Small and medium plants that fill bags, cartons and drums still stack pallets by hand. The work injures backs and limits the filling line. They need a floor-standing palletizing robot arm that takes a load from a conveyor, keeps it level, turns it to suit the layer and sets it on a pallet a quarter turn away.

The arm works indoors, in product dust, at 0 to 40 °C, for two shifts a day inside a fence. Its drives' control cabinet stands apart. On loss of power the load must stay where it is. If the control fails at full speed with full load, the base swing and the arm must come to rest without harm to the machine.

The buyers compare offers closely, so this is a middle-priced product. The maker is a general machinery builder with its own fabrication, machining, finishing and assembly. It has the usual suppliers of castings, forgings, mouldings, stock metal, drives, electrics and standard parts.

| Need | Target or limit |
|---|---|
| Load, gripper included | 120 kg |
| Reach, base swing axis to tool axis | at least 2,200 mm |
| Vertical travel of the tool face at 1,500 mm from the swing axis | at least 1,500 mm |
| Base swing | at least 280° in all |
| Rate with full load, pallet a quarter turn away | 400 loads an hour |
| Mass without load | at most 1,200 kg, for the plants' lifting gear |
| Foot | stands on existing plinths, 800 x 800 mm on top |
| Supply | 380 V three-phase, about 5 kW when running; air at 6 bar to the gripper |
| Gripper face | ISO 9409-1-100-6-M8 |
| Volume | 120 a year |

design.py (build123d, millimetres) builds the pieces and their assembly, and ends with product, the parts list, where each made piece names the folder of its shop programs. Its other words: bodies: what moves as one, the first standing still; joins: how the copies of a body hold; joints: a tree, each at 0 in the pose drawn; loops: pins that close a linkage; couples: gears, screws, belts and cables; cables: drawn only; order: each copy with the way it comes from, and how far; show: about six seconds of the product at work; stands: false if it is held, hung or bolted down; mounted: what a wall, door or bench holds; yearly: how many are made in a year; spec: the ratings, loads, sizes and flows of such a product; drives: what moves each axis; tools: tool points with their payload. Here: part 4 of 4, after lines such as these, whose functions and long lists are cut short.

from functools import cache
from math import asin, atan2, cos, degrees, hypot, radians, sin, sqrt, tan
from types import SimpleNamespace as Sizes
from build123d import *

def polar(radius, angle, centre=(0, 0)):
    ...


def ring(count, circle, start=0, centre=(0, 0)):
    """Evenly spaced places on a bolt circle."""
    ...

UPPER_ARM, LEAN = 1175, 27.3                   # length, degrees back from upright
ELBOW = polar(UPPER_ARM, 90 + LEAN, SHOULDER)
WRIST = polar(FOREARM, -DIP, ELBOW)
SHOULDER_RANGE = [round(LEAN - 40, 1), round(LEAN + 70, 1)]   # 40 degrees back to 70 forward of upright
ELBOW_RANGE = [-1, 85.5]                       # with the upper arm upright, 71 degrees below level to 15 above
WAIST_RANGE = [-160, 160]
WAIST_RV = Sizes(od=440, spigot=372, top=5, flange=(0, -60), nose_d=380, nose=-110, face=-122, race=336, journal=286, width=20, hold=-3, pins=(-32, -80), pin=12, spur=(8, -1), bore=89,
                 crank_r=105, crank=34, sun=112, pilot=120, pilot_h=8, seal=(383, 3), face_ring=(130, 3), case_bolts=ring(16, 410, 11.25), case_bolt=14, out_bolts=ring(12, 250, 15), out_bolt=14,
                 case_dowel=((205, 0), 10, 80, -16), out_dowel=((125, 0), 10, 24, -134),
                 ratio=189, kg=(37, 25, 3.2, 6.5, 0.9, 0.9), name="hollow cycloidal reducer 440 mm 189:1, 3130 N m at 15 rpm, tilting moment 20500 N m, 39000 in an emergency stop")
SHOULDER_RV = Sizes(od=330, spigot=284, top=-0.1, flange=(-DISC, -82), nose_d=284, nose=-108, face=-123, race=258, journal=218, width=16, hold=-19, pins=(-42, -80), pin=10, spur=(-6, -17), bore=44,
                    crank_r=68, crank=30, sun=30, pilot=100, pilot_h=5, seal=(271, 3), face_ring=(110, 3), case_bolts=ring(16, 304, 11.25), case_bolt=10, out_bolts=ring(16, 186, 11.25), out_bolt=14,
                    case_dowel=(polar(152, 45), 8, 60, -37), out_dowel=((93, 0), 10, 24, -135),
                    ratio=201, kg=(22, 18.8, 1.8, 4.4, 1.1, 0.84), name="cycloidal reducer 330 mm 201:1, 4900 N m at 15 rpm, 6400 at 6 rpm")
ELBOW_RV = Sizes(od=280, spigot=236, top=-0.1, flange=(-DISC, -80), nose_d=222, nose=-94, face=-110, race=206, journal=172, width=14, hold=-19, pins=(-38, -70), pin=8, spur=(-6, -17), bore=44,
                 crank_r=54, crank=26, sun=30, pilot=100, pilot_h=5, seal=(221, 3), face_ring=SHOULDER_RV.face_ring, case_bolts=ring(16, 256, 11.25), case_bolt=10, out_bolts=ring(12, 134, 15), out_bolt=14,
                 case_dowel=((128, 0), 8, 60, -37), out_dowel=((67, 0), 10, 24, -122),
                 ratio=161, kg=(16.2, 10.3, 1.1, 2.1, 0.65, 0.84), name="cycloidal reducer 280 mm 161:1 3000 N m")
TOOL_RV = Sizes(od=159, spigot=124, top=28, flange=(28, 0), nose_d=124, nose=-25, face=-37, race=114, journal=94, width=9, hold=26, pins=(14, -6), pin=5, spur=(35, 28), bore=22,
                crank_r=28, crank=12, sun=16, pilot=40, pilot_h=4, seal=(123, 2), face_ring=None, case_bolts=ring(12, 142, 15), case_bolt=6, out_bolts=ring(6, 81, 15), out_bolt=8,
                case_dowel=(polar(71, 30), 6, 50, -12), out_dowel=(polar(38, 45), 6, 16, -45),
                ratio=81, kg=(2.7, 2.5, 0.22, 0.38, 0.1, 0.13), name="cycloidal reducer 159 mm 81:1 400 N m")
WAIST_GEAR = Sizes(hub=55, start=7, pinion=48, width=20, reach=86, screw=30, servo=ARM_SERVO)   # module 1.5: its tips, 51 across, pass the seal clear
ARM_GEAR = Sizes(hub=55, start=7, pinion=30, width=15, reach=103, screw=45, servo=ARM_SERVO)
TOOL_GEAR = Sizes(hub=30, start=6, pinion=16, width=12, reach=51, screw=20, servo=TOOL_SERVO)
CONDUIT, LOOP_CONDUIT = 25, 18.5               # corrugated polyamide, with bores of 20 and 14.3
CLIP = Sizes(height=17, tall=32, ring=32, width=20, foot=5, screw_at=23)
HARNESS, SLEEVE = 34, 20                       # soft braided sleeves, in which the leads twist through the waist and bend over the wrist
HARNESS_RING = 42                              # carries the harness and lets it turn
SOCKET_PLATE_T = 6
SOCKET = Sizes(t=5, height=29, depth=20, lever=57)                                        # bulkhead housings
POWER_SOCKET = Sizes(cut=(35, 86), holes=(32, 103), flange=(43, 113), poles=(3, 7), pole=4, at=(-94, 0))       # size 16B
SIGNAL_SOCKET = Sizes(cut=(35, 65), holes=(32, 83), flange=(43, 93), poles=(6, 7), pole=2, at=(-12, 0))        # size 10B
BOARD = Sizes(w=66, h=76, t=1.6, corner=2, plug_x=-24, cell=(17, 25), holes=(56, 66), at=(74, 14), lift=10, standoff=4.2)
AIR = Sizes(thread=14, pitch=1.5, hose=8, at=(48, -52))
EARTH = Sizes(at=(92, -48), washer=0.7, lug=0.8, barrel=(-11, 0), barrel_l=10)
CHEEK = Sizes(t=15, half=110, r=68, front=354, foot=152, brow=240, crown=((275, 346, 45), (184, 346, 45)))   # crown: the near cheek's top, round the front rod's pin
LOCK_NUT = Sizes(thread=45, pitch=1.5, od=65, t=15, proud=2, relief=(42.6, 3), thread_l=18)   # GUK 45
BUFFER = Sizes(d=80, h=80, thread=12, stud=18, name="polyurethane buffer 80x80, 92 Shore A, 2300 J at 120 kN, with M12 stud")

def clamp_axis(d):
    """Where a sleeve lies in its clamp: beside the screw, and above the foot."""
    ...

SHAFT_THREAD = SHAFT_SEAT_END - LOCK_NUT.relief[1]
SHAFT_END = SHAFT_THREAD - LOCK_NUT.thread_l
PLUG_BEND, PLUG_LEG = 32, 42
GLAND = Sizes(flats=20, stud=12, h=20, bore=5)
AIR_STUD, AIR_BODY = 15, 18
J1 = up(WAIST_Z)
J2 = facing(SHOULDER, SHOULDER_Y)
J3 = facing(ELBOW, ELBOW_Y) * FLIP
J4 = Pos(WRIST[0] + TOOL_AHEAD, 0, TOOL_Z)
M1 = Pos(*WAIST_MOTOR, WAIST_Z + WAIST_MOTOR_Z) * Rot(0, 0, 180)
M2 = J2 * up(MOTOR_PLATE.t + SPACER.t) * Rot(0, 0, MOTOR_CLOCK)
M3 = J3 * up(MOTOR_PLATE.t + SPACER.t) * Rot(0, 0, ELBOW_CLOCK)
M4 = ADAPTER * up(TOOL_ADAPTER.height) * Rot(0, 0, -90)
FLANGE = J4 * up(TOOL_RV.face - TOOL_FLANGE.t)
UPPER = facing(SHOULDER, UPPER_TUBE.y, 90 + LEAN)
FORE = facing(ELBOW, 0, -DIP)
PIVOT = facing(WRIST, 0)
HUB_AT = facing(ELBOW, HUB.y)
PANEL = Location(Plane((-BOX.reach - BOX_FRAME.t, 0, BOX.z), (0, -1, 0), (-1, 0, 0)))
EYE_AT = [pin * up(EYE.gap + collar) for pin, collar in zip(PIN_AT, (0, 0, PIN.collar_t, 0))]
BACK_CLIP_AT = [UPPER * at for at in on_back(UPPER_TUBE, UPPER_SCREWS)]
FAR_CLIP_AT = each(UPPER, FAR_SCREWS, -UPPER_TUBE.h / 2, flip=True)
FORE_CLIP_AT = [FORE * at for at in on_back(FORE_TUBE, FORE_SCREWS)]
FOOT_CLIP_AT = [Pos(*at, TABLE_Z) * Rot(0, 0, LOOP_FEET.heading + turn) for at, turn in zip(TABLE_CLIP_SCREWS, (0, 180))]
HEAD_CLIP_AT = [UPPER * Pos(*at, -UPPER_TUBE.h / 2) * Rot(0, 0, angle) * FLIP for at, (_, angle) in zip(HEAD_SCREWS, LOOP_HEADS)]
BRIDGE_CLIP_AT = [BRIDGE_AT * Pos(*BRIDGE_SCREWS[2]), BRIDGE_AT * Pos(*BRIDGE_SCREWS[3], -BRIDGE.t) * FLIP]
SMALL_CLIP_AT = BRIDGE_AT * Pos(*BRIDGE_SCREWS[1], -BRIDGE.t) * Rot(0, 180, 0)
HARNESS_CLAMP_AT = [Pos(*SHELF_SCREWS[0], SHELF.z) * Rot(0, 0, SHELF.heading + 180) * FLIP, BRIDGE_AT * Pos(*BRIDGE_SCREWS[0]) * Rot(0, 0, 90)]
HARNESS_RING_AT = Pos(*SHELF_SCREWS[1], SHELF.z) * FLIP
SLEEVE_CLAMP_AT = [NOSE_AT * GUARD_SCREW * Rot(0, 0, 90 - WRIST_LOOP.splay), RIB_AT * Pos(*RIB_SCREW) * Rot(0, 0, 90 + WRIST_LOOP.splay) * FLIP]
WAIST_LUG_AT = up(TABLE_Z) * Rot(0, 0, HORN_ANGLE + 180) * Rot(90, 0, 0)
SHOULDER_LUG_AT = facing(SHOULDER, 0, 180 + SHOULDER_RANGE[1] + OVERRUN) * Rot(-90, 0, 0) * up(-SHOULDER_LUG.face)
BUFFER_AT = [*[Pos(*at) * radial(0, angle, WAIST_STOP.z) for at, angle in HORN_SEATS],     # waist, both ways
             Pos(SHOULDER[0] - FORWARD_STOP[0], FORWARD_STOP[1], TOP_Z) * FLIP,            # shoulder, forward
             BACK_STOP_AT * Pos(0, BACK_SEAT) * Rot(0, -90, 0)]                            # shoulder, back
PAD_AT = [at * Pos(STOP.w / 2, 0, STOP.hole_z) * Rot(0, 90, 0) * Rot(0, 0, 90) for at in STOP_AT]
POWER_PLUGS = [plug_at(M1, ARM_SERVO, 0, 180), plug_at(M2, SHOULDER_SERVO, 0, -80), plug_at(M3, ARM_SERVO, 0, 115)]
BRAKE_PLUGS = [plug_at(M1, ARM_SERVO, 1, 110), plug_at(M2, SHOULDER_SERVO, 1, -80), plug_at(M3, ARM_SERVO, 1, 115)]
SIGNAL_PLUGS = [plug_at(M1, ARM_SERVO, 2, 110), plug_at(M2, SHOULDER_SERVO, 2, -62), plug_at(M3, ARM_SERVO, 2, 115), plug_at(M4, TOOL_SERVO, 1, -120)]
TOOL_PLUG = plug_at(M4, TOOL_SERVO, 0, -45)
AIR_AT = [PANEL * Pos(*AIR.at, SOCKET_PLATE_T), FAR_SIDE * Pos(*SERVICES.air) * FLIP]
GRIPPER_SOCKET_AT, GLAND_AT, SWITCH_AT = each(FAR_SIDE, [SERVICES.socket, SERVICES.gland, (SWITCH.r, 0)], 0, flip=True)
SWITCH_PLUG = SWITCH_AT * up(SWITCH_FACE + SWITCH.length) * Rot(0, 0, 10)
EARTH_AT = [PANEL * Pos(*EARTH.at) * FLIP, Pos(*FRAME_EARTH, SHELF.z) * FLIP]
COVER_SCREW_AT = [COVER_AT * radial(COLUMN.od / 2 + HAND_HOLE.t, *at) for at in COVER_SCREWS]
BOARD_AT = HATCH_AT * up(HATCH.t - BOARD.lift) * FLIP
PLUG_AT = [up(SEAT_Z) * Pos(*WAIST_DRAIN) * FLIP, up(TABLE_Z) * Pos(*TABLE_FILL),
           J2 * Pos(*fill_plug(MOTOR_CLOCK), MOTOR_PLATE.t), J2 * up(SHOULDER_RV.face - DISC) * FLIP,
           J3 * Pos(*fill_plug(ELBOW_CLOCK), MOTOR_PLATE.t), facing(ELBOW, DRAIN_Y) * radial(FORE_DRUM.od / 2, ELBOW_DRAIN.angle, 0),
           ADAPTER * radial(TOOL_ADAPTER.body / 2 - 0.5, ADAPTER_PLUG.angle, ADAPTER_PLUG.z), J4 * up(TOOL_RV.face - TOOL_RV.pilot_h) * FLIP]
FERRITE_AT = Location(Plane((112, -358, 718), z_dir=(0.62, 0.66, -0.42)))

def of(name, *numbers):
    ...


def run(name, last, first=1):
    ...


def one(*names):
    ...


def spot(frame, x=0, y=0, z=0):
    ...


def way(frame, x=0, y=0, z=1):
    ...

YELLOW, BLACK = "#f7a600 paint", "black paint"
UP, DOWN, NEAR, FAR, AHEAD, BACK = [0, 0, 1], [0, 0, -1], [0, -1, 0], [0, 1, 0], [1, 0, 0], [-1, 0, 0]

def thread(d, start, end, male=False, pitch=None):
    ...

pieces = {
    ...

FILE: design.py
    **{name: {"bought": size} for name, size in {
        "Socket plate screw": "ISO4762 M6x16", "Hatch screw": "ISO4762 M4x10", "Socket screw": "ISO4762 M4x10", "Earth screw": "ISO4762 M6x8", "Board screw": "ISO4762 M3x8", "Waist carrier screw": "ISO4762 M14x50",
        "Carrier screw": "ISO4762 M14x45", "Waist gear screw": f"ISO4762 M8x{WAIST_GEAR.screw}",
        "Gear screw": f"ISO4762 M8x{ARM_GEAR.screw}", "Tool gear screw": f"ISO4762 M5x{TOOL_GEAR.screw}", "Hub screw": "ISO10642 M12x30", "Pin screw": "ISO10642 M10x30",
        "Tool case screw": "ISO4762 M6x50", "Tool screw": "ISO4762 M8x25", "Clip screw": "ISO4762 M6x12", "Nut cap screw": "ISO4762 M6x35",
        "Waist case screw": "ISO4762 M14x80", "Column cover screw": "ISO4762 M6x12", "Clamp screw": "ISO4762 M6x8", "Waist plate screw": "ISO4762 M10x30", "Buffer screw": "ISO4762 M8x20", "Waist dowel": "ISO2338 10x80",
        "Case dowel": "ISO2338 8x60", "Carrier dowel": "ISO2338 10x24", "Tool case dowel": "ISO2338 6x50", "Flange dowel": "ISO2338 6x16"}.items()},
    **{name: {"bought": size, "finish": "zinc steel"} for name, size in {"Waist motor screw": "ISO4762 M12x35", "Motor screw": "ISO4762 M12x90", "Gripper screw": "ISO4762 M8x20", "Motor washer": "ISO7089 M12"}.items()},
    **{name: {"bought": size, "finish": YELLOW} for name, size in {      # sprayed with the links
        "Turntable screw": "ISO4762 M14x45", "Case screw": "ISO4762 M10x65", "Stub screw": "ISO4762 M10x30", "Hub cap screw": "ISO10642 M5x12", "Rod cap screw": "ISO4762 M5x16",
        "Wrist shaft screw": "ISO4762 M6x16", "Eye bolt plug": "ISO4026 M16x16"}.items()},
}
pieces["Wrist shaft"]["threads"] = [thread(LOCK_NUT.thread, (0, 0, SHAFT_END), (0, 0, SHAFT_THREAD), True, LOCK_NUT.pitch)]


def stator_side(prefix, n=1):
    """The brake's plate and the bearings' inner rings stand still with the housing"""
    cover_screws = [] if prefix == "Tool motor" else run(f"{prefix} cover screw", 4 * n, 4 * n - 3)
    return [f"{prefix} {part}-{n}" for part in ("housing", "stator", "brake", "encoder", "cover")] + of(f"{prefix} bearing", 2 * n - 1, 2 * n) + cover_screws


def case_side(prefix):
    return one(f"{prefix} reducer case") + run(f"{prefix} main bearing", 2)


def carrier_side(prefix):
    """The discs and cranks go round with the carrier; their own orbit and spin are left out"""
    return one(f"{prefix} reducer carrier") + run(f"{prefix} cycloid disc", 2) + run(f"{prefix} crank", 3)


def on_pin(n):
    """What stands still with the pin of rod joint n."""
    return of("Pin washer", n, n + 4) + of("Pin screw", n, n + 4) + of("Rod bearing inner ring", 2 * n - 1, 2 * n) + of("Eye spacer", n) + ROD_PINS[n - 1]


def in_eye(n):
    return of("Rod eye", n) + of("Rod circlip", n) + of("Rod bearing outer ring", 2 * n - 1, 2 * n) + of("Rod seal", n) + of("Rod cap", n) + run("Rod cap screw", 8 * n, 8 * n - 7)


ROD_PINS = [["Shim-1", "Rod pin-1"], ["Shim-2", "Rod pin-2"], ["Collar pin-1"], ["Shim-3", "Rod pin-3"]]

bodies = {
    "base": one("Foot plate"),
    "turntable": [*one("Turntable", "Gear ring", "Near tower plate", "Far tower plate", "Tower top", "Rod anchor", "Shoulder drum", "Shoulder seat ring", "Waist O-ring", "Cable tube seal", "Waist motor plate",
                       "Shoulder motor plate", "Shoulder O-ring", "Motor spacer", "Ferrite", "Gear bearing outer ring"), *run("Pedestal saddle", 2), *run("Pedestal web", 2), *case_side("Waist"), *case_side("Shoulder"),
                  *stator_side("Motor"), *stator_side("Shoulder motor"), *run("Turntable screw", 10), *run("Waist motor screw", 4), *run("Case screw", 16), *run("Motor screw", 4), *one("Gear seal", "Waist gear seal"),
                  *one("Waist dowel", "Case dowel", "Harness bridge"), *run("Waist case screw", 16), *run("Waist plate screw", 4), *run("Eye bolt plug", 4), *run("Motor washer", 8),
                  *run("Power plug", 2), *run("Brake plug", 2), *run("Small plug", 2), *on_pin(1), *one("Waist lug", "Back stop"), *of("Buffer", 3, 4), *of("Grease plug", 2, 3),
                  *run("Conduit clip", 12, 9), *one("Small conduit clip"), *run("Clip screw", 13, 9), *of("Harness clamp", 2), *of("Clamp screw", 3)],
    "upper arm": [*one("Upper arm tube", "Upper arm drum", "Upper arm disc", "Elbow drum", "Elbow seat ring", "Elbow motor plate", "Elbow O-ring"), *run("Upper arm diaphragm", 2), *carrier_side("Shoulder"),
                  *case_side("Elbow"), *stator_side("Motor", 2), *run("Carrier screw", 16), *run("Case screw", 32, 17), *run("Motor screw", 8, 5), *of("Motor spacer", 2), *of("Gear seal", 2),
                  *one("Carrier O-ring", "Rim ring", "Shoulder lug"), *run("Stop block", 2), *run("Block buffer", 2), *run("Buffer screw", 4), *of("Power plug", 3), *of("Brake plug", 3), *of("Small plug", 3),
                  *of("Case dowel", 2), *of("Carrier dowel", 2), *run("Motor washer", 12, 9), *of("Grease plug", 4, 5),
                  *run("Conduit clip", 5), *run("Tall conduit clip", 2), *run("Clip screw", 5), *of("Clip screw", 14, 15), *run("Shoulder backing", 2), *run("Elbow backing", 2)],
    "forearm": [*one("Forearm tube", "Forearm drum", "Forearm disc", "Stub ring", "Wrist boss", "Stub shaft", "Hub spacer", "Hub washer", "Hub screw", "Stop ear"), *run("Forearm diaphragm", 2),
                *carrier_side("Elbow"), *run("Carrier screw", 28, 17), *run("Stub screw", 8), *of("Carrier O-ring", 2), *run("Pivot bearing cone", 2), *of("Pivot bearing cup", 3, 4), *of("Pivot seal", 2, 3),
                *of("Pivot circlip", 2, 3), *of("Cup ring", 3, 4), *of("Carrier dowel", 3), *run("Stop lug", 2), *of("Grease plug", 6), *run("Conduit clip", 8, 6), *run("Clip screw", 8, 6),
                *run("Forearm backing", 2), *one("Lead guard", "Switch vane", "Sleeve clamp"), *of("Clamp screw", 4)],
    "triangle": [*one("Triangle", "Triangle hub", "Hub cap", "Pivot seal", "Pivot circlip"), *run("Hub cap screw", 6), *run("Cup ring", 2), *run("Pivot bearing cup", 2), *on_pin(2), *on_pin(3)],
    "rear rod": [*one("Rear rod"), *in_eye(1), *in_eye(2)],
    "front rod": [*one("Front rod"), *in_eye(3), *in_eye(4)],
    "wrist": [*one("Near cheek", "Far cheek", "Wrist floor", "Wrist nose", "Wrist rib", "Wrist shaft", "Wrist sleeve", "Wrist collar", "Lock nut", "Nut cap", "Tool adapter", "Tool seal", "Tool O-ring"),
              *of("Pivot bearing cone", 3, 4), *run("Wrist shaft screw", 4), *run("Nut cap screw", 4), *case_side("Tool"), *stator_side("Tool motor"), *run("Tool case screw", 12), *run("Tool screw", 4),
              *one("Tool power plug", "Gripper socket", "Tool case dowel"), *of("Small plug", 4), *of("Air fitting", 2), *of("Grease plug", 7), *of("Sleeve clamp", 2), *of("Clamp screw", 5), *on_pin(4),
              *one("Level switch", "Switch nut", "Switch plug", "Cable gland")],
    "tool flange": [*one("Tool flange", "Flange dowel"), *of("Grease plug", 8), *carrier_side("Tool"), *run("Tool screw", 10, 5), *run("Gripper washer", 11), *run("Gripper screw", 11)],
    "waist rotor": one("Motor rotor", "Waist input gear", "Waist gear screw"),
    "centre gear": one("Waist centre gear", "Gear bearing inner ring"),
    "shoulder rotor": one("Shoulder motor rotor", "Shoulder input gear", "Gear screw"),
    "elbow rotor": ["Motor rotor-2", "Elbow input gear-1", "Gear screw-2"],
    "tool rotor": one("Tool motor rotor", "Tool input gear", "Tool gear screw"),
}


def joined(how, first, others):
    return [[first, other, how] for other in others]


# Screws are of class 12.9, the countersunk ones 10.9, and go in with medium thread locker
# All welds are MAG. The seat rings and the discs are welded all round on both edges, the stops all round with fillets of 10. The arms' tubes are butt welded to their drums
# in single-bevel grooves on steel backing (root FAT 71, fatigue limit 41 MPa), capped, and the toes ground (FAT 112, limit 65). With 120 kg at full reach and the waist
# starting and stopping at 4,900 N m, the stress range is 39 MPa at the roots and 62 at the toes. The beads aren't drawn
joins = [
    *joined("weld", "Column-1", one("Foot plate", "Deck", "Waist seat", "Socket box", "Cable shelf") + run("Gusset", 4)), *joined("weld", "Foot plate-1", run("Gusset", 4)),
    ["Socket box-1", "Socket frame-1", "weld"], ["Deck-1", "Waist horn-1", "weld"],
    *joined("weld", "Turntable-1", one("Near tower plate", "Far tower plate", "Waist lug", "Harness bridge") + run("Pedestal saddle", 2) + run("Pedestal web", 2)),
    *joined("weld", "Shoulder drum-1", one("Shoulder seat ring", "Near tower plate", "Tower top") + run("Pedestal saddle", 2) + run("Pedestal web", 2)),
    *joined("weld", "Pedestal saddle-1", run("Pedestal web", 2)), *joined("weld", "Pedestal saddle-2", run("Pedestal web", 2)),
    *joined("weld", "Tower top-1", one("Near tower plate", "Far tower plate", "Rod anchor")), ["Far tower plate-1", "Back stop-1", "weld"],
    *joined("weld", "Upper arm tube-1", one("Upper arm drum", "Elbow drum") + run("Upper arm diaphragm", 2) + run("Stop block", 2)),
    *joined("weld", "Upper arm drum-1", one("Upper arm disc", "Rim ring", "Shoulder lug")), ["Elbow drum-1", "Elbow seat ring-1", "weld"],
    *joined("weld", "Upper arm tube-1", run("Shoulder backing", 2) + run("Elbow backing", 2)), *joined("weld", "Forearm tube-1", run("Forearm backing", 2)),
    *[[*run(f"{end} backing", 2), "weld"] for end in ("Shoulder", "Elbow", "Forearm")],
    *joined("weld", "Forearm tube-1", one("Forearm drum", "Wrist boss", "Lead guard", "Switch vane") + run("Forearm diaphragm", 2) + of("Stop lug", 1)),
    *joined("weld", "Forearm drum-1", one("Forearm disc", "Stub ring", "Stop ear")), ["Stop ear-1", "Stop lug-2", "weld"],
    ["Triangle-1", "Triangle hub-1", "weld"], *joined("weld", "Rear rod-1", of("Rod eye", 1, 2)), *joined("weld", "Front rod-1", of("Rod eye", 3, 4)),
    *[join for cheek_copy in one("Near cheek", "Far cheek") for join in joined("weld", cheek_copy, one("Wrist floor", "Wrist nose", "Wrist rib"))],
    *joined("weld", "Wrist floor-1", one("Wrist nose", "Wrist rib")),
    *joined("press", "Battery hatch-1", run("Standoff", 4)),
    *[join for n in range(1, 5) for join in joined("press", f"Rod eye-{n}", of("Rod bearing outer ring", 2 * n - 1, 2 * n) + of("Rod seal", n))],
    *joined("press", "Triangle hub-1", run("Pivot bearing cup", 2) + of("Pivot seal", 1)), *joined("press", "Wrist boss-1", of("Pivot bearing cup", 3, 4) + of("Pivot seal", 2, 3)),
    *[[f"Rod eye-{n}", f"Rod circlip-{n}", "snap"] for n in range(1, 5)], ["Triangle hub-1", "Pivot circlip-1", "snap"], *joined("snap", "Wrist boss-1", of("Pivot circlip", 2, 3)),
    ["Turntable-1", "Cable tube seal-1", "press"], ["Waist centre gear-1", "Gear bearing inner ring-1", "press"], ["Waist seat-1", "Cable tube-1", "press"], ["Tool adapter-1", "Tool seal-1", "press"],
    ["Waist motor plate-1", "Waist gear seal-1", "press"], *[[plate, f"Gear seal-{n}", "press"] for n, plate in enumerate(one("Shoulder motor plate", "Elbow motor plate"), 1)],
    ["Cable tube-1", "Grommet-1", "snap"], ["Gear ring-1", "Waist dowel-1", "press"], ["Tool reducer case-1", "Tool case dowel-1", "press"], ["Tool reducer carrier-1", "Flange dowel-1", "press"],
    *[[f"{axis} reducer case-1", f"Case dowel-{n}", "press"] for n, axis in enumerate(("Shoulder", "Elbow"), 1)],
    *[[seat, f"Carrier dowel-{n}", "press"] for n, seat in enumerate(one("Waist seat", "Upper arm disc", "Forearm disc"), 1)],
]


def hinge(name, on, moves, frame, axis, **more):
    return {"name": name, "type": "hinge", "on": on, "moves": moves, "at": spot(frame), "axis": axis, **more}


# The controller also holds the forearm between 71 degrees below level and 15 above and to 85 degrees a second, and the flange over the floor, so the shoulder runs its
# whole range only while the elbow moves with it. Should shoulder or elbow overrun, the level switch drops the safety relay at 16 degrees. With the brakes on 80 ms later,
# the forearm stands by 27 degrees, laden or empty: well short of the front parallelogram's dead centre at 52.5, and with no blow on the linkage
joints = [
    hinge("waist", "base", "turntable", J1, UP, range=WAIST_RANGE),
    hinge("shoulder", "turntable", "upper arm", J2, FAR, range=SHOULDER_RANGE),
    hinge("elbow", "upper arm", "forearm", J3, NEAR, range=ELBOW_RANGE, after={"shoulder": LEAN}),
    hinge("tool", "wrist", "tool flange", J4, UP, range=[-360, 360]),
    hinge("triangle pivot", "forearm", "triangle", HUB_AT, NEAR),
    hinge("wrist pivot", "forearm", "wrist", PIVOT, NEAR),
    hinge("rear rod pivot", "turntable", "rear rod", EYE_AT[0], NEAR),
    hinge("front rod pivot", "triangle", "front rod", EYE_AT[2], NEAR),
    hinge("waist rotor", "turntable", "waist rotor", M1, UP),
    hinge("centre gear", "base", "centre gear", J1, UP),
    hinge("shoulder rotor", "turntable", "shoulder rotor", M2, FAR),
    hinge("elbow rotor", "upper arm", "elbow rotor", M3, NEAR),
    hinge("tool rotor", "wrist", "tool rotor", M4, UP),
]


def geared(rotor, joint, ratio, *between):
    return {"follows": rotor, "drive": joint, "ratio": ratio, "between": one(*between), "unit": True}


def put(copies, direction=None, travel=60, **more):
    step = {"put": [copies] if isinstance(copies, str) else copies, **more}
    return {**step, "from": direction, "travel": travel} if direction else step


def group(name, *steps):
    return {"group": name, "steps": list(steps)}


def motor_group(name, prefix, n, gear, screw, frame, *more):
    return group(name, put(stator_side(prefix, n) + of(f"{prefix} rotor", n)), put(gear, way(frame, z=-1), 80), put(screw, way(frame, z=-1), 70), *more)


def plugs_on(name, frames, *numbers):
    return [put(f"{name}-{n}", way(frames[n - 1]), 14) for n in numbers]


def buffers_in(*numbers):
    return [put(f"Buffer-{n}", way(BUFFER_AT[n - 1]), BUFFER.stud + 1) for n in numbers]


def bearing(inner, outer, n, direction, travel=60):
    return put([f"{inner}-{n}", f"{outer}-{n}"], direction, travel)


def rod_group(name, tube_copy, along, first):
    """Both bearings of an eye are pressed in on the bench, and grip the shims between them."""
    steps = [put(tube_copy), put(f"Rod eye-{first}", [-v for v in along]), put(f"Rod eye-{first + 1}", along)]
    for n in (first, first + 1):
        steps += [put(f"Rod circlip-{n}", NEAR), bearing(*ROD_RINGS, 2 * n - 1, FAR), put(f"Rod seal-{n}", FAR), put(f"Eye spacer-{n}", NEAR), bearing(*ROD_RINGS, 2 * n, NEAR)]
    return group(name, *steps)


def pin_in(n):
    return [*[put(copy, NEAR) for copy in ROD_PINS[n - 1]], put(f"Pin washer-{n}", FAR, 20), put(f"Pin screw-{n}", FAR, 35)]


def rod_on(name, first):
    ends = first, first + 1
    return [put(f"@{name}", NEAR, 80), put(of("Pin washer", *(n + 4 for n in ends)), NEAR), put(of("Pin screw", *(n + 4 for n in ends)), NEAR),
            put(of("Rod cap", *ends), NEAR), put(run("Rod cap screw", 8 * first + 8, 8 * first - 7), NEAR)]


PIVOT_RINGS = "Pivot bearing cone", "Pivot bearing cup"
ROD_RINGS = "Rod bearing inner ring", "Rod bearing outer ring"
order = [
    put("Foot plate-1"), put("Column-1", UP), put(run("Gusset", 4), UP, 400), put("Cable shelf-1", UP, 280), put("Waist seat-1", UP, 200), put("Deck-1", UP), put("Waist horn-1", UP, 100),
    put("Socket box-1", BACK, 150), put("Socket frame-1", BACK), put("Harness clamp-1", DOWN, 140), put("Harness ring-1", path=[[0, 0, -10], [0, 100, 0], [0, 0, -130]]),
    put(run("Clamp screw", 2), DOWN, 140),
    *[put(f"Earth {part}-2", DOWN) for part in ("lock washer", "lug", "screw")], *buffers_in(1, 2),
    put("Carrier dowel-1", UP, 200), group("cable tube", put("Cable tube-1"), put("Cable tube O-ring-1", DOWN, 30)), put("@cable tube", UP, 200), put("Drain O-ring-1", UP, 200), put("Grommet-1", DOWN),

    group("waist reducer", put(case_side("Waist") + carrier_side("Waist") + one("Waist centre gear")), put("Waist carrier O-ring-1", DOWN, 30), put("Waist O-ring-1", UP),
          bearing("Gear bearing inner ring", "Gear bearing outer ring", 1, UP)),
    group("gear ring", put("Gear ring-1"), put("Waist dowel-1", UP, 80)),
    group("shoulder housing", put("Shoulder drum-1"), put("Shoulder seat ring-1", FAR, 100)),
    group("turntable", put("Turntable-1"), put("Harness bridge-1", UP), put("Waist lug-1", way(WAIST_LUG_AT, 1, 0, 0), 150), put(run("Pedestal saddle", 2), UP), put(run("Pedestal web", 2), UP, 300), put("@shoulder housing", UP, 150),
          put(one("Near tower plate", "Far tower plate"), BACK, 120), put("Tower top-1", UP, 100), put("Rod anchor-1", UP), put("Back stop-1", FAR),
          put("Cable tube seal-1", DOWN), put("@gear ring", DOWN),
          put(run("Turntable screw", 6), UP), put(run("Turntable screw", 10, 7), DOWN, 80), put("@waist reducer", DOWN, 100), put(run("Waist case screw", 16), DOWN, 100)),
    put("@turntable", UP, 230), put(run("Waist carrier screw", 12) + of("Grease plug", 1), DOWN), put(of("Grease plug", 2) + run("Eye bolt plug", 4), UP, 30),
    group("waist motor plate", put("Waist motor plate-1"), put("Waist gear seal-1", UP)), put("@waist motor plate", path=[[0, 0, 20], [-350, 0, 0]]), put(run("Waist plate screw", 4), path=[[0, 0, 45], [-350, 0, 0]]),
    *[put(of(name, 9, 10), UP, 30) for name in ("Conduit clip", "Clip screw")], put(["Harness clamp-2", "Conduit clip-11"], AHEAD, 20), put(["Clamp screw-3", "Clip screw-11"], AHEAD, 20),
    put(["Conduit clip-12", "Small conduit clip-1"], BACK, 20), put(of("Clip screw", 12, 13), BACK, 20),
    motor_group("waist motor", "Motor", 1, "Waist input gear-1", "Waist gear screw-1", M1, *plugs_on("Power plug", POWER_PLUGS, 1), *plugs_on("Brake plug", BRAKE_PLUGS, 1),
                *plugs_on("Small plug", SIGNAL_PLUGS, 1), put(run("Motor washer", 4), UP, 20)),
    put("@waist motor", path=[[0, 0, 95], [-400, 0, 0]]), put(run("Waist motor screw", 4), UP, 65), *buffers_in(3, 4),

    group("shoulder reducer", put(case_side("Shoulder") + carrier_side("Shoulder")), put(one("Shoulder O-ring", "Case dowel"), NEAR), put("Carrier O-ring-1", FAR)),
    put("@shoulder reducer", FAR, 150),
    put("Shoulder motor plate-1", NEAR, 170), put(run("Case screw", 16) + ["Gear seal-1", "Grease plug-3"], NEAR, 200), put("Motor spacer-1", NEAR, 150),
    motor_group("shoulder motor", "Shoulder motor", 1, "Shoulder input gear-1", "Gear screw-1", M2), put("@shoulder motor", NEAR, 180), put(run("Motor washer", 8, 5), NEAR, 20), put(run("Motor screw", 4), NEAR, 110),

    group("upper arm hub", put("Upper arm drum-1"), put("Upper arm disc-1", FAR, 100), put("Rim ring-1", FAR), put("Shoulder lug-1", way(SHOULDER_LUG_AT, 1, 0, 0))),
    group("elbow housing", put("Elbow drum-1"), put("Elbow seat ring-1", FAR, 120)),
    *[group(f"{end.lower()} backing", put(f"{end} backing-1"), put(f"{end} backing-2", FAR)) for end in ("Shoulder", "Elbow", "Forearm")],
    group("upper arm", put("Upper arm tube-1"), put("Upper arm diaphragm-1", way(UPPER, -1, 0, 0), 120), put("Upper arm diaphragm-2", way(UPPER, 1, 0, 0), 140),
          put("@shoulder backing", way(UPPER, -1, 0, 0), 80), put("@elbow backing", way(UPPER, 1, 0, 0), 80),
          put("@upper arm hub", way(UPPER, -1, 0, 0), 100), put("@elbow housing", way(UPPER, 1, 0, 0), 100), put(run("Stop block", 2), NEAR), put("Carrier dowel-2", NEAR),
          *[put(copies, way(pad), 70) for n, pad in enumerate(PAD_AT, 1) for copies in (of("Block buffer", n), of("Buffer screw", 2 * n - 1, 2 * n))],
          *[put(run(name, 3), way(UPPER, 0, 1, 0)) for name in ("Conduit clip", "Clip screw")], put(of("Conduit clip", 4, 5) + run("Tall conduit clip", 2), FAR), put(of("Clip screw", 4, 5, 14, 15), FAR)),
    put("@upper arm", FAR, 100), put(run("Carrier screw", 16) + of("Grease plug", 4), FAR, 110),

    group("elbow reducer", put(case_side("Elbow") + carrier_side("Elbow")), put(["Elbow O-ring-1", "Case dowel-2"], FAR), put("Carrier O-ring-2", NEAR)), put("@elbow reducer", NEAR, 120),
    put("Elbow motor plate-1", FAR, 100), put(run("Case screw", 32, 17) + ["Gear seal-2", "Grease plug-5"], FAR, 130), put("Motor spacer-2", FAR, 80),
    motor_group("elbow motor", "Motor", 2, "Elbow input gear-1", "Gear screw-2", M3), put("@elbow motor", FAR, 120), put(run("Motor washer", 12, 9), FAR, 20), put(run("Motor screw", 8, 5), FAR, 110),

    group("forearm hub", put("Forearm drum-1"), put("Forearm disc-1", FAR), put("Stub ring-1", NEAR, 90), put("Stop ear-1", FAR), put("Stop lug-2", FAR)),
    group("forearm", put("Forearm tube-1"), put("Forearm diaphragm-1", way(FORE, -1, 0, 0), 120), put("Forearm diaphragm-2", way(FORE, 1, 0, 0), 220),
          put("@forearm backing", way(FORE, -1, 0, 0), 80), put("@forearm hub", way(FORE, -1, 0, 0), 100), put("Wrist boss-1", NEAR, 200), put("Lead guard-1", way(FORE, 1, 1, 0)),
          put(one("Stop lug", "Switch vane"), FAR), put("Carrier dowel-3", FAR), put("Wrist sleeve-1", NEAR, 160), put("Pivot circlip-2", NEAR), put("Pivot circlip-3", FAR),
          put("Cup ring-3", NEAR), put("Cup ring-4", FAR), bearing(*PIVOT_RINGS, 3, NEAR), bearing(*PIVOT_RINGS, 4, FAR),
          put("Pivot seal-2", NEAR), put("Pivot seal-3", FAR), put(run("Conduit clip", 8, 6), way(FORE, 0, 1, 0)), put(run("Clip screw", 8, 6), way(FORE, 0, 1, 0)),
          *[put(copy, way(SLEEVE_CLAMP_AT[0])) for copy in ("Sleeve clamp-1", "Clamp screw-4")]),
    put("@forearm", NEAR, 60), put(run("Carrier screw", 28, 17), NEAR, 180), put("Grease plug-6", way(PLUG_AT[5]), 20), put("Stub shaft-1", NEAR, 80), put(run("Stub screw", 8), NEAR, 90),

    group("triangle", put("Triangle hub-1"), put("Triangle-1", NEAR),
          put("Pivot circlip-1", NEAR), put("Cup ring-2", NEAR), put("Pivot bearing cup-2", NEAR),
          put("Cup ring-1", FAR), bearing(*PIVOT_RINGS, 1, FAR), put("Pivot seal-1", FAR), *pin_in(2), *pin_in(3)),
    put("@triangle", NEAR, 80), put("Hub spacer-1", NEAR), put("Pivot bearing cone-2", NEAR),
    put("Hub washer-1", NEAR), put("Hub screw-1", NEAR), put("Hub cap-1", NEAR), put(run("Hub cap screw", 6), NEAR),

    group("tool reducer", put(case_side("Tool") + carrier_side("Tool")), put(one("Tool O-ring", "Tool case dowel"), UP), put("Flange dowel-1", DOWN)),
    group("tool adapter", put("Tool adapter-1"), put("Tool seal-1", UP)),
    motor_group("tool motor", "Tool motor", 1, "Tool input gear-1", "Tool gear screw-1", M4),
    group("wrist", put("Wrist floor-1"), put(one("Wrist nose", "Wrist rib"), UP), put("Near cheek-1", NEAR), put("Far cheek-1", FAR), *pin_in(4), put(["Air fitting-2", "Gripper socket-1", "Cable gland-1"], FAR),
          put("Sleeve clamp-2", BACK), put("Clamp screw-5", BACK),
          put("@tool reducer", UP, 340), put("@tool adapter", UP, 320), put(run("Tool case screw", 12), UP), put("@tool motor", UP, 320), put(run("Tool screw", 4), UP, 30),
          put("Tool flange-1", DOWN), put(run("Tool screw", 10, 5), DOWN), put(run("Gripper washer", 11), DOWN), put(run("Gripper screw", 11), DOWN),
          *plugs_on("Tool power plug", [TOOL_PLUG], 1), *plugs_on("Small plug", SIGNAL_PLUGS, 4), *[put(f"Grease plug-{n}", way(PLUG_AT[n - 1])) for n in (7, 8)]),
    put("@wrist", AHEAD, 200), put("Wrist shaft-1", NEAR, 250), put(run("Wrist shaft screw", 4), NEAR), put("Wrist collar-1", FAR), put("Lock nut-1", FAR), put("Nut cap-1", FAR), put(run("Nut cap screw", 4), FAR),
    *[put(copy, FAR) for copy in one("Level switch", "Switch nut", "Switch plug")],

    *pin_in(1), rod_group("rear rod", "Rear rod-1", way(UPPER, 1, 0, 0), 1), *rod_on("rear rod", 1), rod_group("front rod", "Front rod-1", way(FORE, 1, 0, 0), 3), *rod_on("front rod", 3),
    *plugs_on("Power plug", POWER_PLUGS, 2, 3), *plugs_on("Brake plug", BRAKE_PLUGS, 2, 3), *plugs_on("Small plug", SIGNAL_PLUGS, 2, 3), put("Ferrite-1", NEAR),
    group("socket panel", put("Socket plate-1"), put(one("Socket", "Signal socket", "Air fitting"), BACK), put(run("Socket screw", 8), BACK),
          *[put(copy, AHEAD) for copy in one("Earth lock washer", "Earth lug", "Earth screw")]),
    put("@socket panel", BACK), put(run("Socket plate screw", 6), BACK),
    group("battery", put("Battery hatch-1"), put(run("Standoff", 4), BACK), put("Battery board-1", AHEAD), put(run("Board screw", 4), AHEAD)), put("@battery", BACK), put(run("Hatch screw", 4), BACK),
    put("Column cover-1", FAR), *[put(f"Column cover screw-{n}", way(at), 20) for n, at in enumerate(COVER_SCREW_AT, 1)],
]


# ---------------------------------------------------------------- cables
def station(body, point, heading):
    return [body, [round(v, 2) for v in point], [round(v, 4) for v in Vector(*heading).normalized()]]


def on(body, frame, point=(0, 0, 0), heading=(0, 0, 1)):
    return [body, spot(frame, *point), way(frame, *heading)]


def cable(d, *through, finish="black rubber"):
    return {"d": d, "finish": finish, "through": list(through)}


def beside(bundle, across, high):
    """A lead's place in a conduit's mouth, or in a bundle."""
    body, point, heading = bundle
    return on(body, Location(Plane(point, Vector(*heading).cross(Vector(1, 0, 1)), heading)), (across, high, 0))


def into(body, plug):
    return on(body, plug, (PLUG_LEG - 2, 0, PLUG_BEND), (-1, 0, 0))


def from_socket(socket, across, high, heading=-1):
    return on("base", PANEL, (socket.at[0] + across, high, SOCKET_PLATE_T - SOCKET.depth), (0, 0, heading))


def through_clips(body, sense, *clips, height=CLIP.height, past=0):
    return [on(body, clip, (sense * past, CLIP.screw_at, height), (sense, 0, 0)) for clip in clips]


def through_clamp(body, sense, clamp, d, past=0):
    return on(body, clamp, (sense * past, *clamp_axis(d)), (sense, 0, 0))


def in_wrist(point, heading, body="wrist"):
    return on(body, Pos(WRIST[0], 0, WRIST[1]), point, heading)


def round_elbow(body, radius, angle, y, heading):
    x, z = polar(radius, angle, ELBOW)
    return station(body, (x, y, z), heading)


HARNESS_IN, HARNESS_OUT = through_clamp("base", -1, HARNESS_CLAMP_AT[0], HARNESS, -14), through_clamp("turntable", 1, HARNESS_CLAMP_AT[1], HARNESS, 14)
SHOULDER_IN, = through_clips("turntable", 1, SMALL_CLIP_AT, past=-14)
WRIST_IN, ELBOW_IN = through_clips("turntable", 1, *BRIDGE_CLIP_AT, past=-14)
SHOULDER_OUT = station("turntable", (214, -282, 648), (-0.78, -0.22, 0.58))
ELBOW_OUT = station("upper arm", (-455, 304, 1722), (-0.45, 0.72, 0.52))
WRIST_OUT, = through_clips("forearm", -1, FORE_CLIP_AT[-1], past=30)
SLEEVE_IN, SLEEVE_OUT = through_clamp("forearm", -1, SLEEVE_CLAMP_AT[0], SLEEVE, -12), through_clamp("wrist", 1, SLEEVE_CLAMP_AT[1], SLEEVE, 12)
SHOULDER_CORES = [polar(4.7, 90 + 52 * k) for k in (-2, -1, 0, 1, 2)]
UNDER_SHELF = station("base", (-186, 6, 86), (0.8, -0.6, 0))
OVER_BRIDGE, PAST_PLUG = station("turntable", (-25, -18, 554), (-0.88, -0.47, 0)), station("turntable", (-31, 31, 579), (-0.64, 0.58, 0.51))


def lead(d, finish, start, in_harness, in_conduit=None):
    """From the socket plate into the harness; its places there and in its axis's conduit."""
    return Sizes(d=d, finish=finish, start=start, into=[beside(bundle, *in_harness) for bundle in (UNDER_SHELF, HARNESS_IN)], out=station("turntable", (*in_harness, HARNESS_OUT[1][2]), UP), place=in_conduit)


def run_on(one_lead, *through):
    return cable(one_lead.d, *through, finish=one_lead.finish)


POWER, BRAKE, SIGNAL, HOSE = "orange rubber", "black rubber", "grey rubber", "yellow plastic"
WAIST_LEADS = [lead(10, POWER, from_socket(POWER_SOCKET, 8, 30), (-11, 1)),                                  # J1 power
               lead(6, BRAKE, from_socket(POWER_SOCKET, -8, 30), (6.5, -10.5)),                              # J1 brake
               lead(6, SIGNAL, from_socket(SIGNAL_SOCKET, -8, 20), (11.5, -6))]                              # J1 encoder
SHOULDER_LEADS = [*[lead(4, BRAKE, from_socket(POWER_SOCKET, 8 + core[0], 10 - core[1]), place, core)       # J2 power and brake
                    for core, place in zip(SHOULDER_CORES, ((-8.5, -9), (-6.5, -12.5), (-2.5, -14), (-4.5, -8.5), (2, -12.5)))],
                  lead(6, SIGNAL, from_socket(SIGNAL_SOCKET, 8, 20), (0.5, -7.5), (0, -3.6))]                # J2 encoder
ELBOW_LEADS = [lead(10, POWER, from_socket(POWER_SOCKET, 8, -10), (-5, 9.5), (0, 4)),                        # J3 power
               lead(6, BRAKE, from_socket(POWER_SOCKET, 8, -26), (-1.5, 2.5), (3.5, -4.5)),                  # J3 brake
               lead(6, SIGNAL, from_socket(SIGNAL_SOCKET, 8, 0), (-4, -3.5), (-3.5, -4.5))]                  # J3 encoder
WRIST_LEADS = [lead(9, POWER, from_socket(POWER_SOCKET, -8, -10), (4.5, 10.5), (1.5, -4.5)),                 # J4 power and brake
               lead(6, SIGNAL, from_socket(SIGNAL_SOCKET, -8, -22), (11.5, 6.5), (2, 6)),                    # J4 encoder
               lead(6, SIGNAL, from_socket(SIGNAL_SOCKET, -8, -8), (13, 0.5), (6.5, 1.5)),                   # gripper signals
               lead(AIR.hose, HOSE, on("base", AIR_AT[0], (0, 0, -AIR_STUD), (0, 0, -1)), (5.5, 2), (-4.5, 3)),   # gripper air
               lead(5, SIGNAL, from_socket(SIGNAL_SOCKET, -8, 6), (6, -5), (-5.5, -4))]                      # level switch
IN_WRIST = [beside(SLEEVE_OUT, *wrist_lead.place) for wrist_lead in WRIST_LEADS]

# Supply rails, all from the cabinet, which also holds the drives, the brake relays and the two-channel safety relay that cuts the drives:
#   380 V three-phase, one drive an axis, by the power socket: J1 and J3 14 A (36 A peak) on 4 x 2.5 mm2, J2 26 A (38 A peak) on four single cores of 4 mm2, J4 4 A (12 A peak) on 4 x 1 mm2
#   24 V from the brake relays, by the power socket: J1 and J3 1.3 A and J2 1.5 A on leads of their own, J4 0.6 A on two more cores of 0.5 mm2 in its power lead
#   5 V 0.2 A from each drive's encoder input, by the signal socket: a shielded lead of three pairs (supply, data, battery) to each encoder, which also reads its motor's thermal protector
#   24 V 2 A from the controller's I/O, by the signal socket: eight cores to the gripper's socket, for three valves and three sensors
#   24 V 30 mA from the safety relay, by the signal socket: four cores to the level switch, whose two outputs go back to the relay's two channels
#   3.6 V 0.2 mA from the cell on the battery board to the signal socket's battery pins; air at 6 bar to the union in the wrist's far cheek
# Power, brake and encoder plugs have shells of different sizes, as have the two sockets. The arm works inside a fence, whose gate switch and stop buttons go to the safety relay.
# Each motor is earthed by its power lead; the welded base and the socket plate each have an earth wire and a screw of their own, on bare metal.
# Over the shoulder each conduit has a loop of 690 between clips that stand 460 to 620 apart. No conduit is twisted: through the waist the leads lie loose in one harness,
# 1,050 long between its clamps, which makes 152 degrees a metre where the torsion-rated leads bear 180. Over the wrist pivot their sleeve hangs in a loop of 370 between
# two clamps that stand 160 apart; it rises as the forearm does, and bends on a radius of 70 or more (3.5 diameters) in every pose.
# Leads and air hose (8 x 5.5) run unbroken through their sleeves and conduits, but are drawn solid and only as far as the mouths
cables = [
    *[run_on(each_lead, each_lead.start, *each_lead.into) for each_lead in WAIST_LEADS + SHOULDER_LEADS + ELBOW_LEADS + WRIST_LEADS],
    cable(HARNESS, HARNESS_IN, through_clamp("base", -1, HARNESS_CLAMP_AT[0], HARNESS, 10), station("base", (-83, -162, 81), (0.67, -0.74, 0)), through_clamp("base", 1, HARNESS_RING_AT, HARNESS_RING),
          station("base", (160, -113, 57), (0.31, 0.94, -0.1)), station("base", (145, 1, 71), (-0.52, 0.79, 0.32)), station("base", (55, 49, 136), (-0.77, -0.09, 0.63)),
          station("base", (8, 19, 199), (-0.26, -0.5, 0.83)), station("base", (0, 0, 265), UP), through_clamp("turntable", 1, HARNESS_CLAMP_AT[1], HARNESS, -10), HARNESS_OUT, finish="black plastic"),

    run_on(WAIST_LEADS[0], WAIST_LEADS[0].out, into("turntable", POWER_PLUGS[0])),
    run_on(WAIST_LEADS[1], WAIST_LEADS[1].out, station("turntable", (-12, -72, 640), UP), into("turntable", BRAKE_PLUGS[0])),
    run_on(WAIST_LEADS[2], WAIST_LEADS[2].out, station("turntable", (-10, -82, 690), UP), into("turntable", SIGNAL_PLUGS[0])),

    *[run_on(each_lead, each_lead.out, beside(OVER_BRIDGE, *each_lead.place), beside(SHOULDER_IN, *each_lead.place)) for each_lead in SHOULDER_LEADS[:-1]],
    run_on(SHOULDER_LEADS[-1], SHOULDER_LEADS[-1].out, station("turntable", (-15, -15, 552), (-0.85, -0.47, 0.24)), beside(SHOULDER_IN, *SHOULDER_LEADS[-1].place)),
    cable(LOOP_CONDUIT, SHOULDER_IN, station("turntable", (-42, -112, 530), (0, -1, -0.1)), station("turntable", (5, -218, 492), (0.7, -0.55, -0.42)),
          station("turntable", (150, -238, 462), (1, 0.2, 0)), station("turntable", (262, -238, 560), (0.2, -0.3, 1)), SHOULDER_OUT, finish="black plastic"),
    *[cable(4, beside(SHOULDER_OUT, *core), beside(into("turntable", POWER_PLUGS[1]), *pole)) for core, pole in zip(SHOULDER_CORES, ring(4, 6))],
    cable(4, beside(SHOULDER_OUT, *SHOULDER_CORES[-1]), into("turntable", BRAKE_PLUGS[1])),
    cable(6, beside(SHOULDER_OUT, *SHOULDER_LEADS[-1].place), on("turntable", FERRITE_AT, (0, 0, 10), (0, 0, -1)), on("turntable", FERRITE_AT, (0, 0, -10), (0, 0, -1)), into("turntable", SIGNAL_PLUGS[1])),

    *[run_on(each_lead, each_lead.out, beside(PAST_PLUG, *each_lead.place), beside(ELBOW_IN, *each_lead.place)) for each_lead in ELBOW_LEADS],
    cable(CONDUIT, ELBOW_IN, *through_clips("turntable", 1, BRIDGE_CLIP_AT[1], past=10), station("turntable", (-62, 215, 517), (0.27, 0.63, -0.73)),
          *through_clips("turntable", -1, FOOT_CLIP_AT[1]), station("turntable", (169, 284, 542), (0.61, 0, 0.79)), station("upper arm", (232, 284, 701), (0.12, -0.07, 1)),
          *through_clips("upper arm", 1, HEAD_CLIP_AT[1], height=CLIP.tall), *through_clips("upper arm", 1, *FAR_CLIP_AT), ELBOW_OUT, finish="black plastic"),
    *[cable(each_lead.d, beside(ELBOW_OUT, *each_lead.place), into("upper arm", plugs[2])) for each_lead, plugs in zip(ELBOW_LEADS, (POWER_PLUGS, BRAKE_PLUGS, SIGNAL_PLUGS))],

    *[run_on(each_lead, each_lead.out, beside(WRIST_IN, *each_lead.place)) for each_lead in WRIST_LEADS],
    cable(CONDUIT, WRIST_IN, *through_clips("turntable", 1, BRIDGE_CLIP_AT[0], past=10), station("turntable", (-26, 147, 555), (-0.55, 0.68, -0.49)), station("turntable", (-34, 199, 501), (0.37, 0.59, -0.72)),
          *through_clips("turntable", 1, FOOT_CLIP_AT[0]), station("turntable", (175, 256, 539), (0.6, 0.05, 0.79)), station("upper arm", (222, 258, 701), UP),
          *through_clips("upper arm", 1, HEAD_CLIP_AT[0], height=CLIP.tall), on("upper arm", UPPER, (375, 165, -58), (1, 0.15, 0.45)),
          *through_clips("upper arm", -1, *BACK_CLIP_AT), round_elbow("upper arm", 185, 186, 262, (-0.1, 0.45, 0.89)), round_elbow("upper arm", 165, 108, 292, (0.95, 0, 0.3)),
          round_elbow("upper arm", 174, 44, 195, (0.3, -0.93, -0.2)), *through_clips("forearm", -1, *FORE_CLIP_AT), WRIST_OUT, finish="black plastic"),
    *[cable(each_lead.d, beside(WRIST_OUT, *each_lead.place), beside(SLEEVE_IN, *each_lead.place)) for each_lead in WRIST_LEADS],
    cable(SLEEVE, SLEEVE_IN, through_clamp("forearm", -1, SLEEVE_CLAMP_AT[0], SLEEVE, 10), in_wrist((122, -81, 5), (0.2, 0.13, -0.97), "forearm"), in_wrist((128, -59, -47), (0.05, 0.68, -0.73)),
          in_wrist((129, 0, -69), (0, 1, 0)), in_wrist((131, 62, -41), (0.06, 0.63, 0.77)), in_wrist((139, 83, 28), (0.12, 0.09, 1)),
          through_clamp("wrist", 1, SLEEVE_CLAMP_AT[1], SLEEVE, -10), SLEEVE_OUT, finish="black plastic"),
    cable(9, IN_WRIST[0], in_wrist((184, 84, 143), (1, 0.08, 0)), into("wrist", TOOL_PLUG)),
    cable(6, IN_WRIST[1], into("wrist", SIGNAL_PLUGS[3])),
    cable(6, IN_WRIST[2], in_wrist((172, 55, 145), (0.9, -0.4, 0.1)), in_wrist((218, 53, 70), (0.3, 0.3, -0.9)), on("wrist", GRIPPER_SOCKET_AT, (0, 0, -CHEEK.t))),
    cable(AIR.hose, IN_WRIST[3], in_wrist((161, 51, 149), (0.67, -0.7, 0.24)), in_wrist((196, 2, 83), (0.05, -0.13, -1)), on("wrist", AIR_AT[1], (0, 0, -AIR_STUD)), finish=HOSE),
    cable(5, IN_WRIST[4], in_wrist((170, 75, 137), (1, 0.2, 0.1)), in_wrist((202, 81, 63), (-0.1, 0, -1)), in_wrist((179, 67, 5), (0.35, 0, -0.94)),
          on("wrist", GLAND_AT, (0, 0, -GLAND.stud)), on("wrist", GLAND_AT, (0, 0, GLAND.h)), into("wrist", SWITCH_PLUG)),

    cable(4, on("base", BOARD_AT, (BOARD.plug_x, 0, BOARD.t), (0, 0, 1)), on("base", PANEL, (65, 40, -65), (1, 0, 0)), on("base", PANEL, (88, -20, -75), (0, -1, 0)),
          from_socket(SIGNAL_SOCKET, 8, -18, 1), finish="red rubber"),                                                                  # battery, with slack for the hatch
    cable(4, on("base", EARTH_AT[0], (*EARTH.barrel, EARTH.barrel_l)), from_socket(POWER_SOCKET, 0, -38, 1), finish="green rubber"),    # earth of the socket plate
    cable(4, on("base", EARTH_AT[1], (*EARTH.barrel, EARTH.barrel_l)), station("base", (-150, 100, 40), (0, -1, 0)), station("base", (-215, 92, 120), (-0.6, 0, 0.8)),
          from_socket(POWER_SOCKET, 0, 39, 1), finish="green rubber"),                                                                  # earth of the frame, with slack for the plate
]

product = {
    "name": "Four-axis palletizing robot, 120 kg",
    "yearly": 120,
    "pieces": pieces,
    "bodies": bodies,
    "joins": joins,
    "joints": joints,
    "loops": [{"between": ["rear rod", "triangle"], "at": spot(EYE_AT[1]), "axis": NEAR}, {"between": ["front rod", "wrist"], "at": spot(EYE_AT[3]), "axis": NEAR}],
    "couples": [geared("waist rotor", "waist", WAIST_RV.ratio, "Waist input gear", "Waist centre gear"),
                geared("centre gear", "waist rotor", -35 / WAIST_RV.ratio, "Waist centre gear", "Waist input gear"),
                geared("shoulder rotor", "shoulder", SHOULDER_RV.ratio, "Shoulder input gear", "Shoulder crank"),
                geared("elbow rotor", "elbow", ELBOW_RV.ratio, "Elbow input gear", "Elbow crank"),
                geared("tool rotor", "tool", TOOL_RV.ratio, "Tool input gear", "Tool crank")],
    # Rated torque is at most the motor's times the ratio at 80% efficiency, and the reducer's at the joint's mean speed of 6 rpm; peak is the drive's limit, within what the reducer may start and stop.
    # Weight and payload ask up to 6,050 N m of the shoulder (far and low; 78% of its motor's torque) and 2,650 of the elbow; the brakes hold 14,400 and 7,000.
    # They tilt the waist's bearings with 7,650 N m, and with 14,000 at the shoulder's peak.
    # The 180 frames give their rated torque for good up to 1,500 rpm (48, 45 and 56 degrees a second), and for the second of a move up to the top speeds, at 2,300 to 2,700 rpm
    "drives": [{"joint": "waist", "by": ["Motor stator-1", "Motor rotor-1"], "rated": 2500, "peak": 4900, "speed": 85, "brake": True},
               {"joint": "shoulder", "by": one("Shoulder motor stator", "Shoulder motor rotor"), "rated": 6400, "peak": 11000, "speed": 74, "brake": True},
               {"joint": "elbow", "by": ["Motor stator-2", "Motor rotor-2"], "rated": 3000, "peak": 6000, "speed": 85, "brake": True},
               {"joint": "tool", "by": one("Tool motor stator", "Tool motor rotor"), "rated": 300, "peak": 800, "speed": 220, "brake": True}],
    "tools": [{"on": "Tool flange-1", "at": spot(FLANGE), "payload_kg": 120}],
    "cables": cables,
    "order": order,
    "show": [{"move": {"shoulder": 62, "elbow": 50}, "seconds": 1.4},                        # down to the conveyor
             {"move": {"shoulder": 24, "elbow": 62, "waist": 45}, "seconds": 1},             # lift
             {"move": {"shoulder": 58, "elbow": 84, "waist": 120, "tool": 90}, "seconds": 1.6},   # swing over the pallet, turning the load
             {"move": {"shoulder": 74, "elbow": 80}, "seconds": 0.8},                        # set down
             {"move": {"shoulder": 30, "elbow": 55, "waist": 70, "tool": 45}, "seconds": 1.2},
             {"move": {"shoulder": 0, "elbow": 0, "waist": 0, "tool": 0}, "seconds": 1.4}],
    "stands": False,
    "mounted": ["Foot plate-1"],
    "spec": {"grams": 1080000, "volts": 380, "watts": 5000, "mates": [["Tool flange-1", "PCD 100"]],
             "flows": [{"of": "air", "bar": 6, "in": spot(AIR_AT[0], z=AIR_BODY - 2), "out": spot(AIR_AT[1], z=2 - AIR_STUD), "bore": 5}]},
}
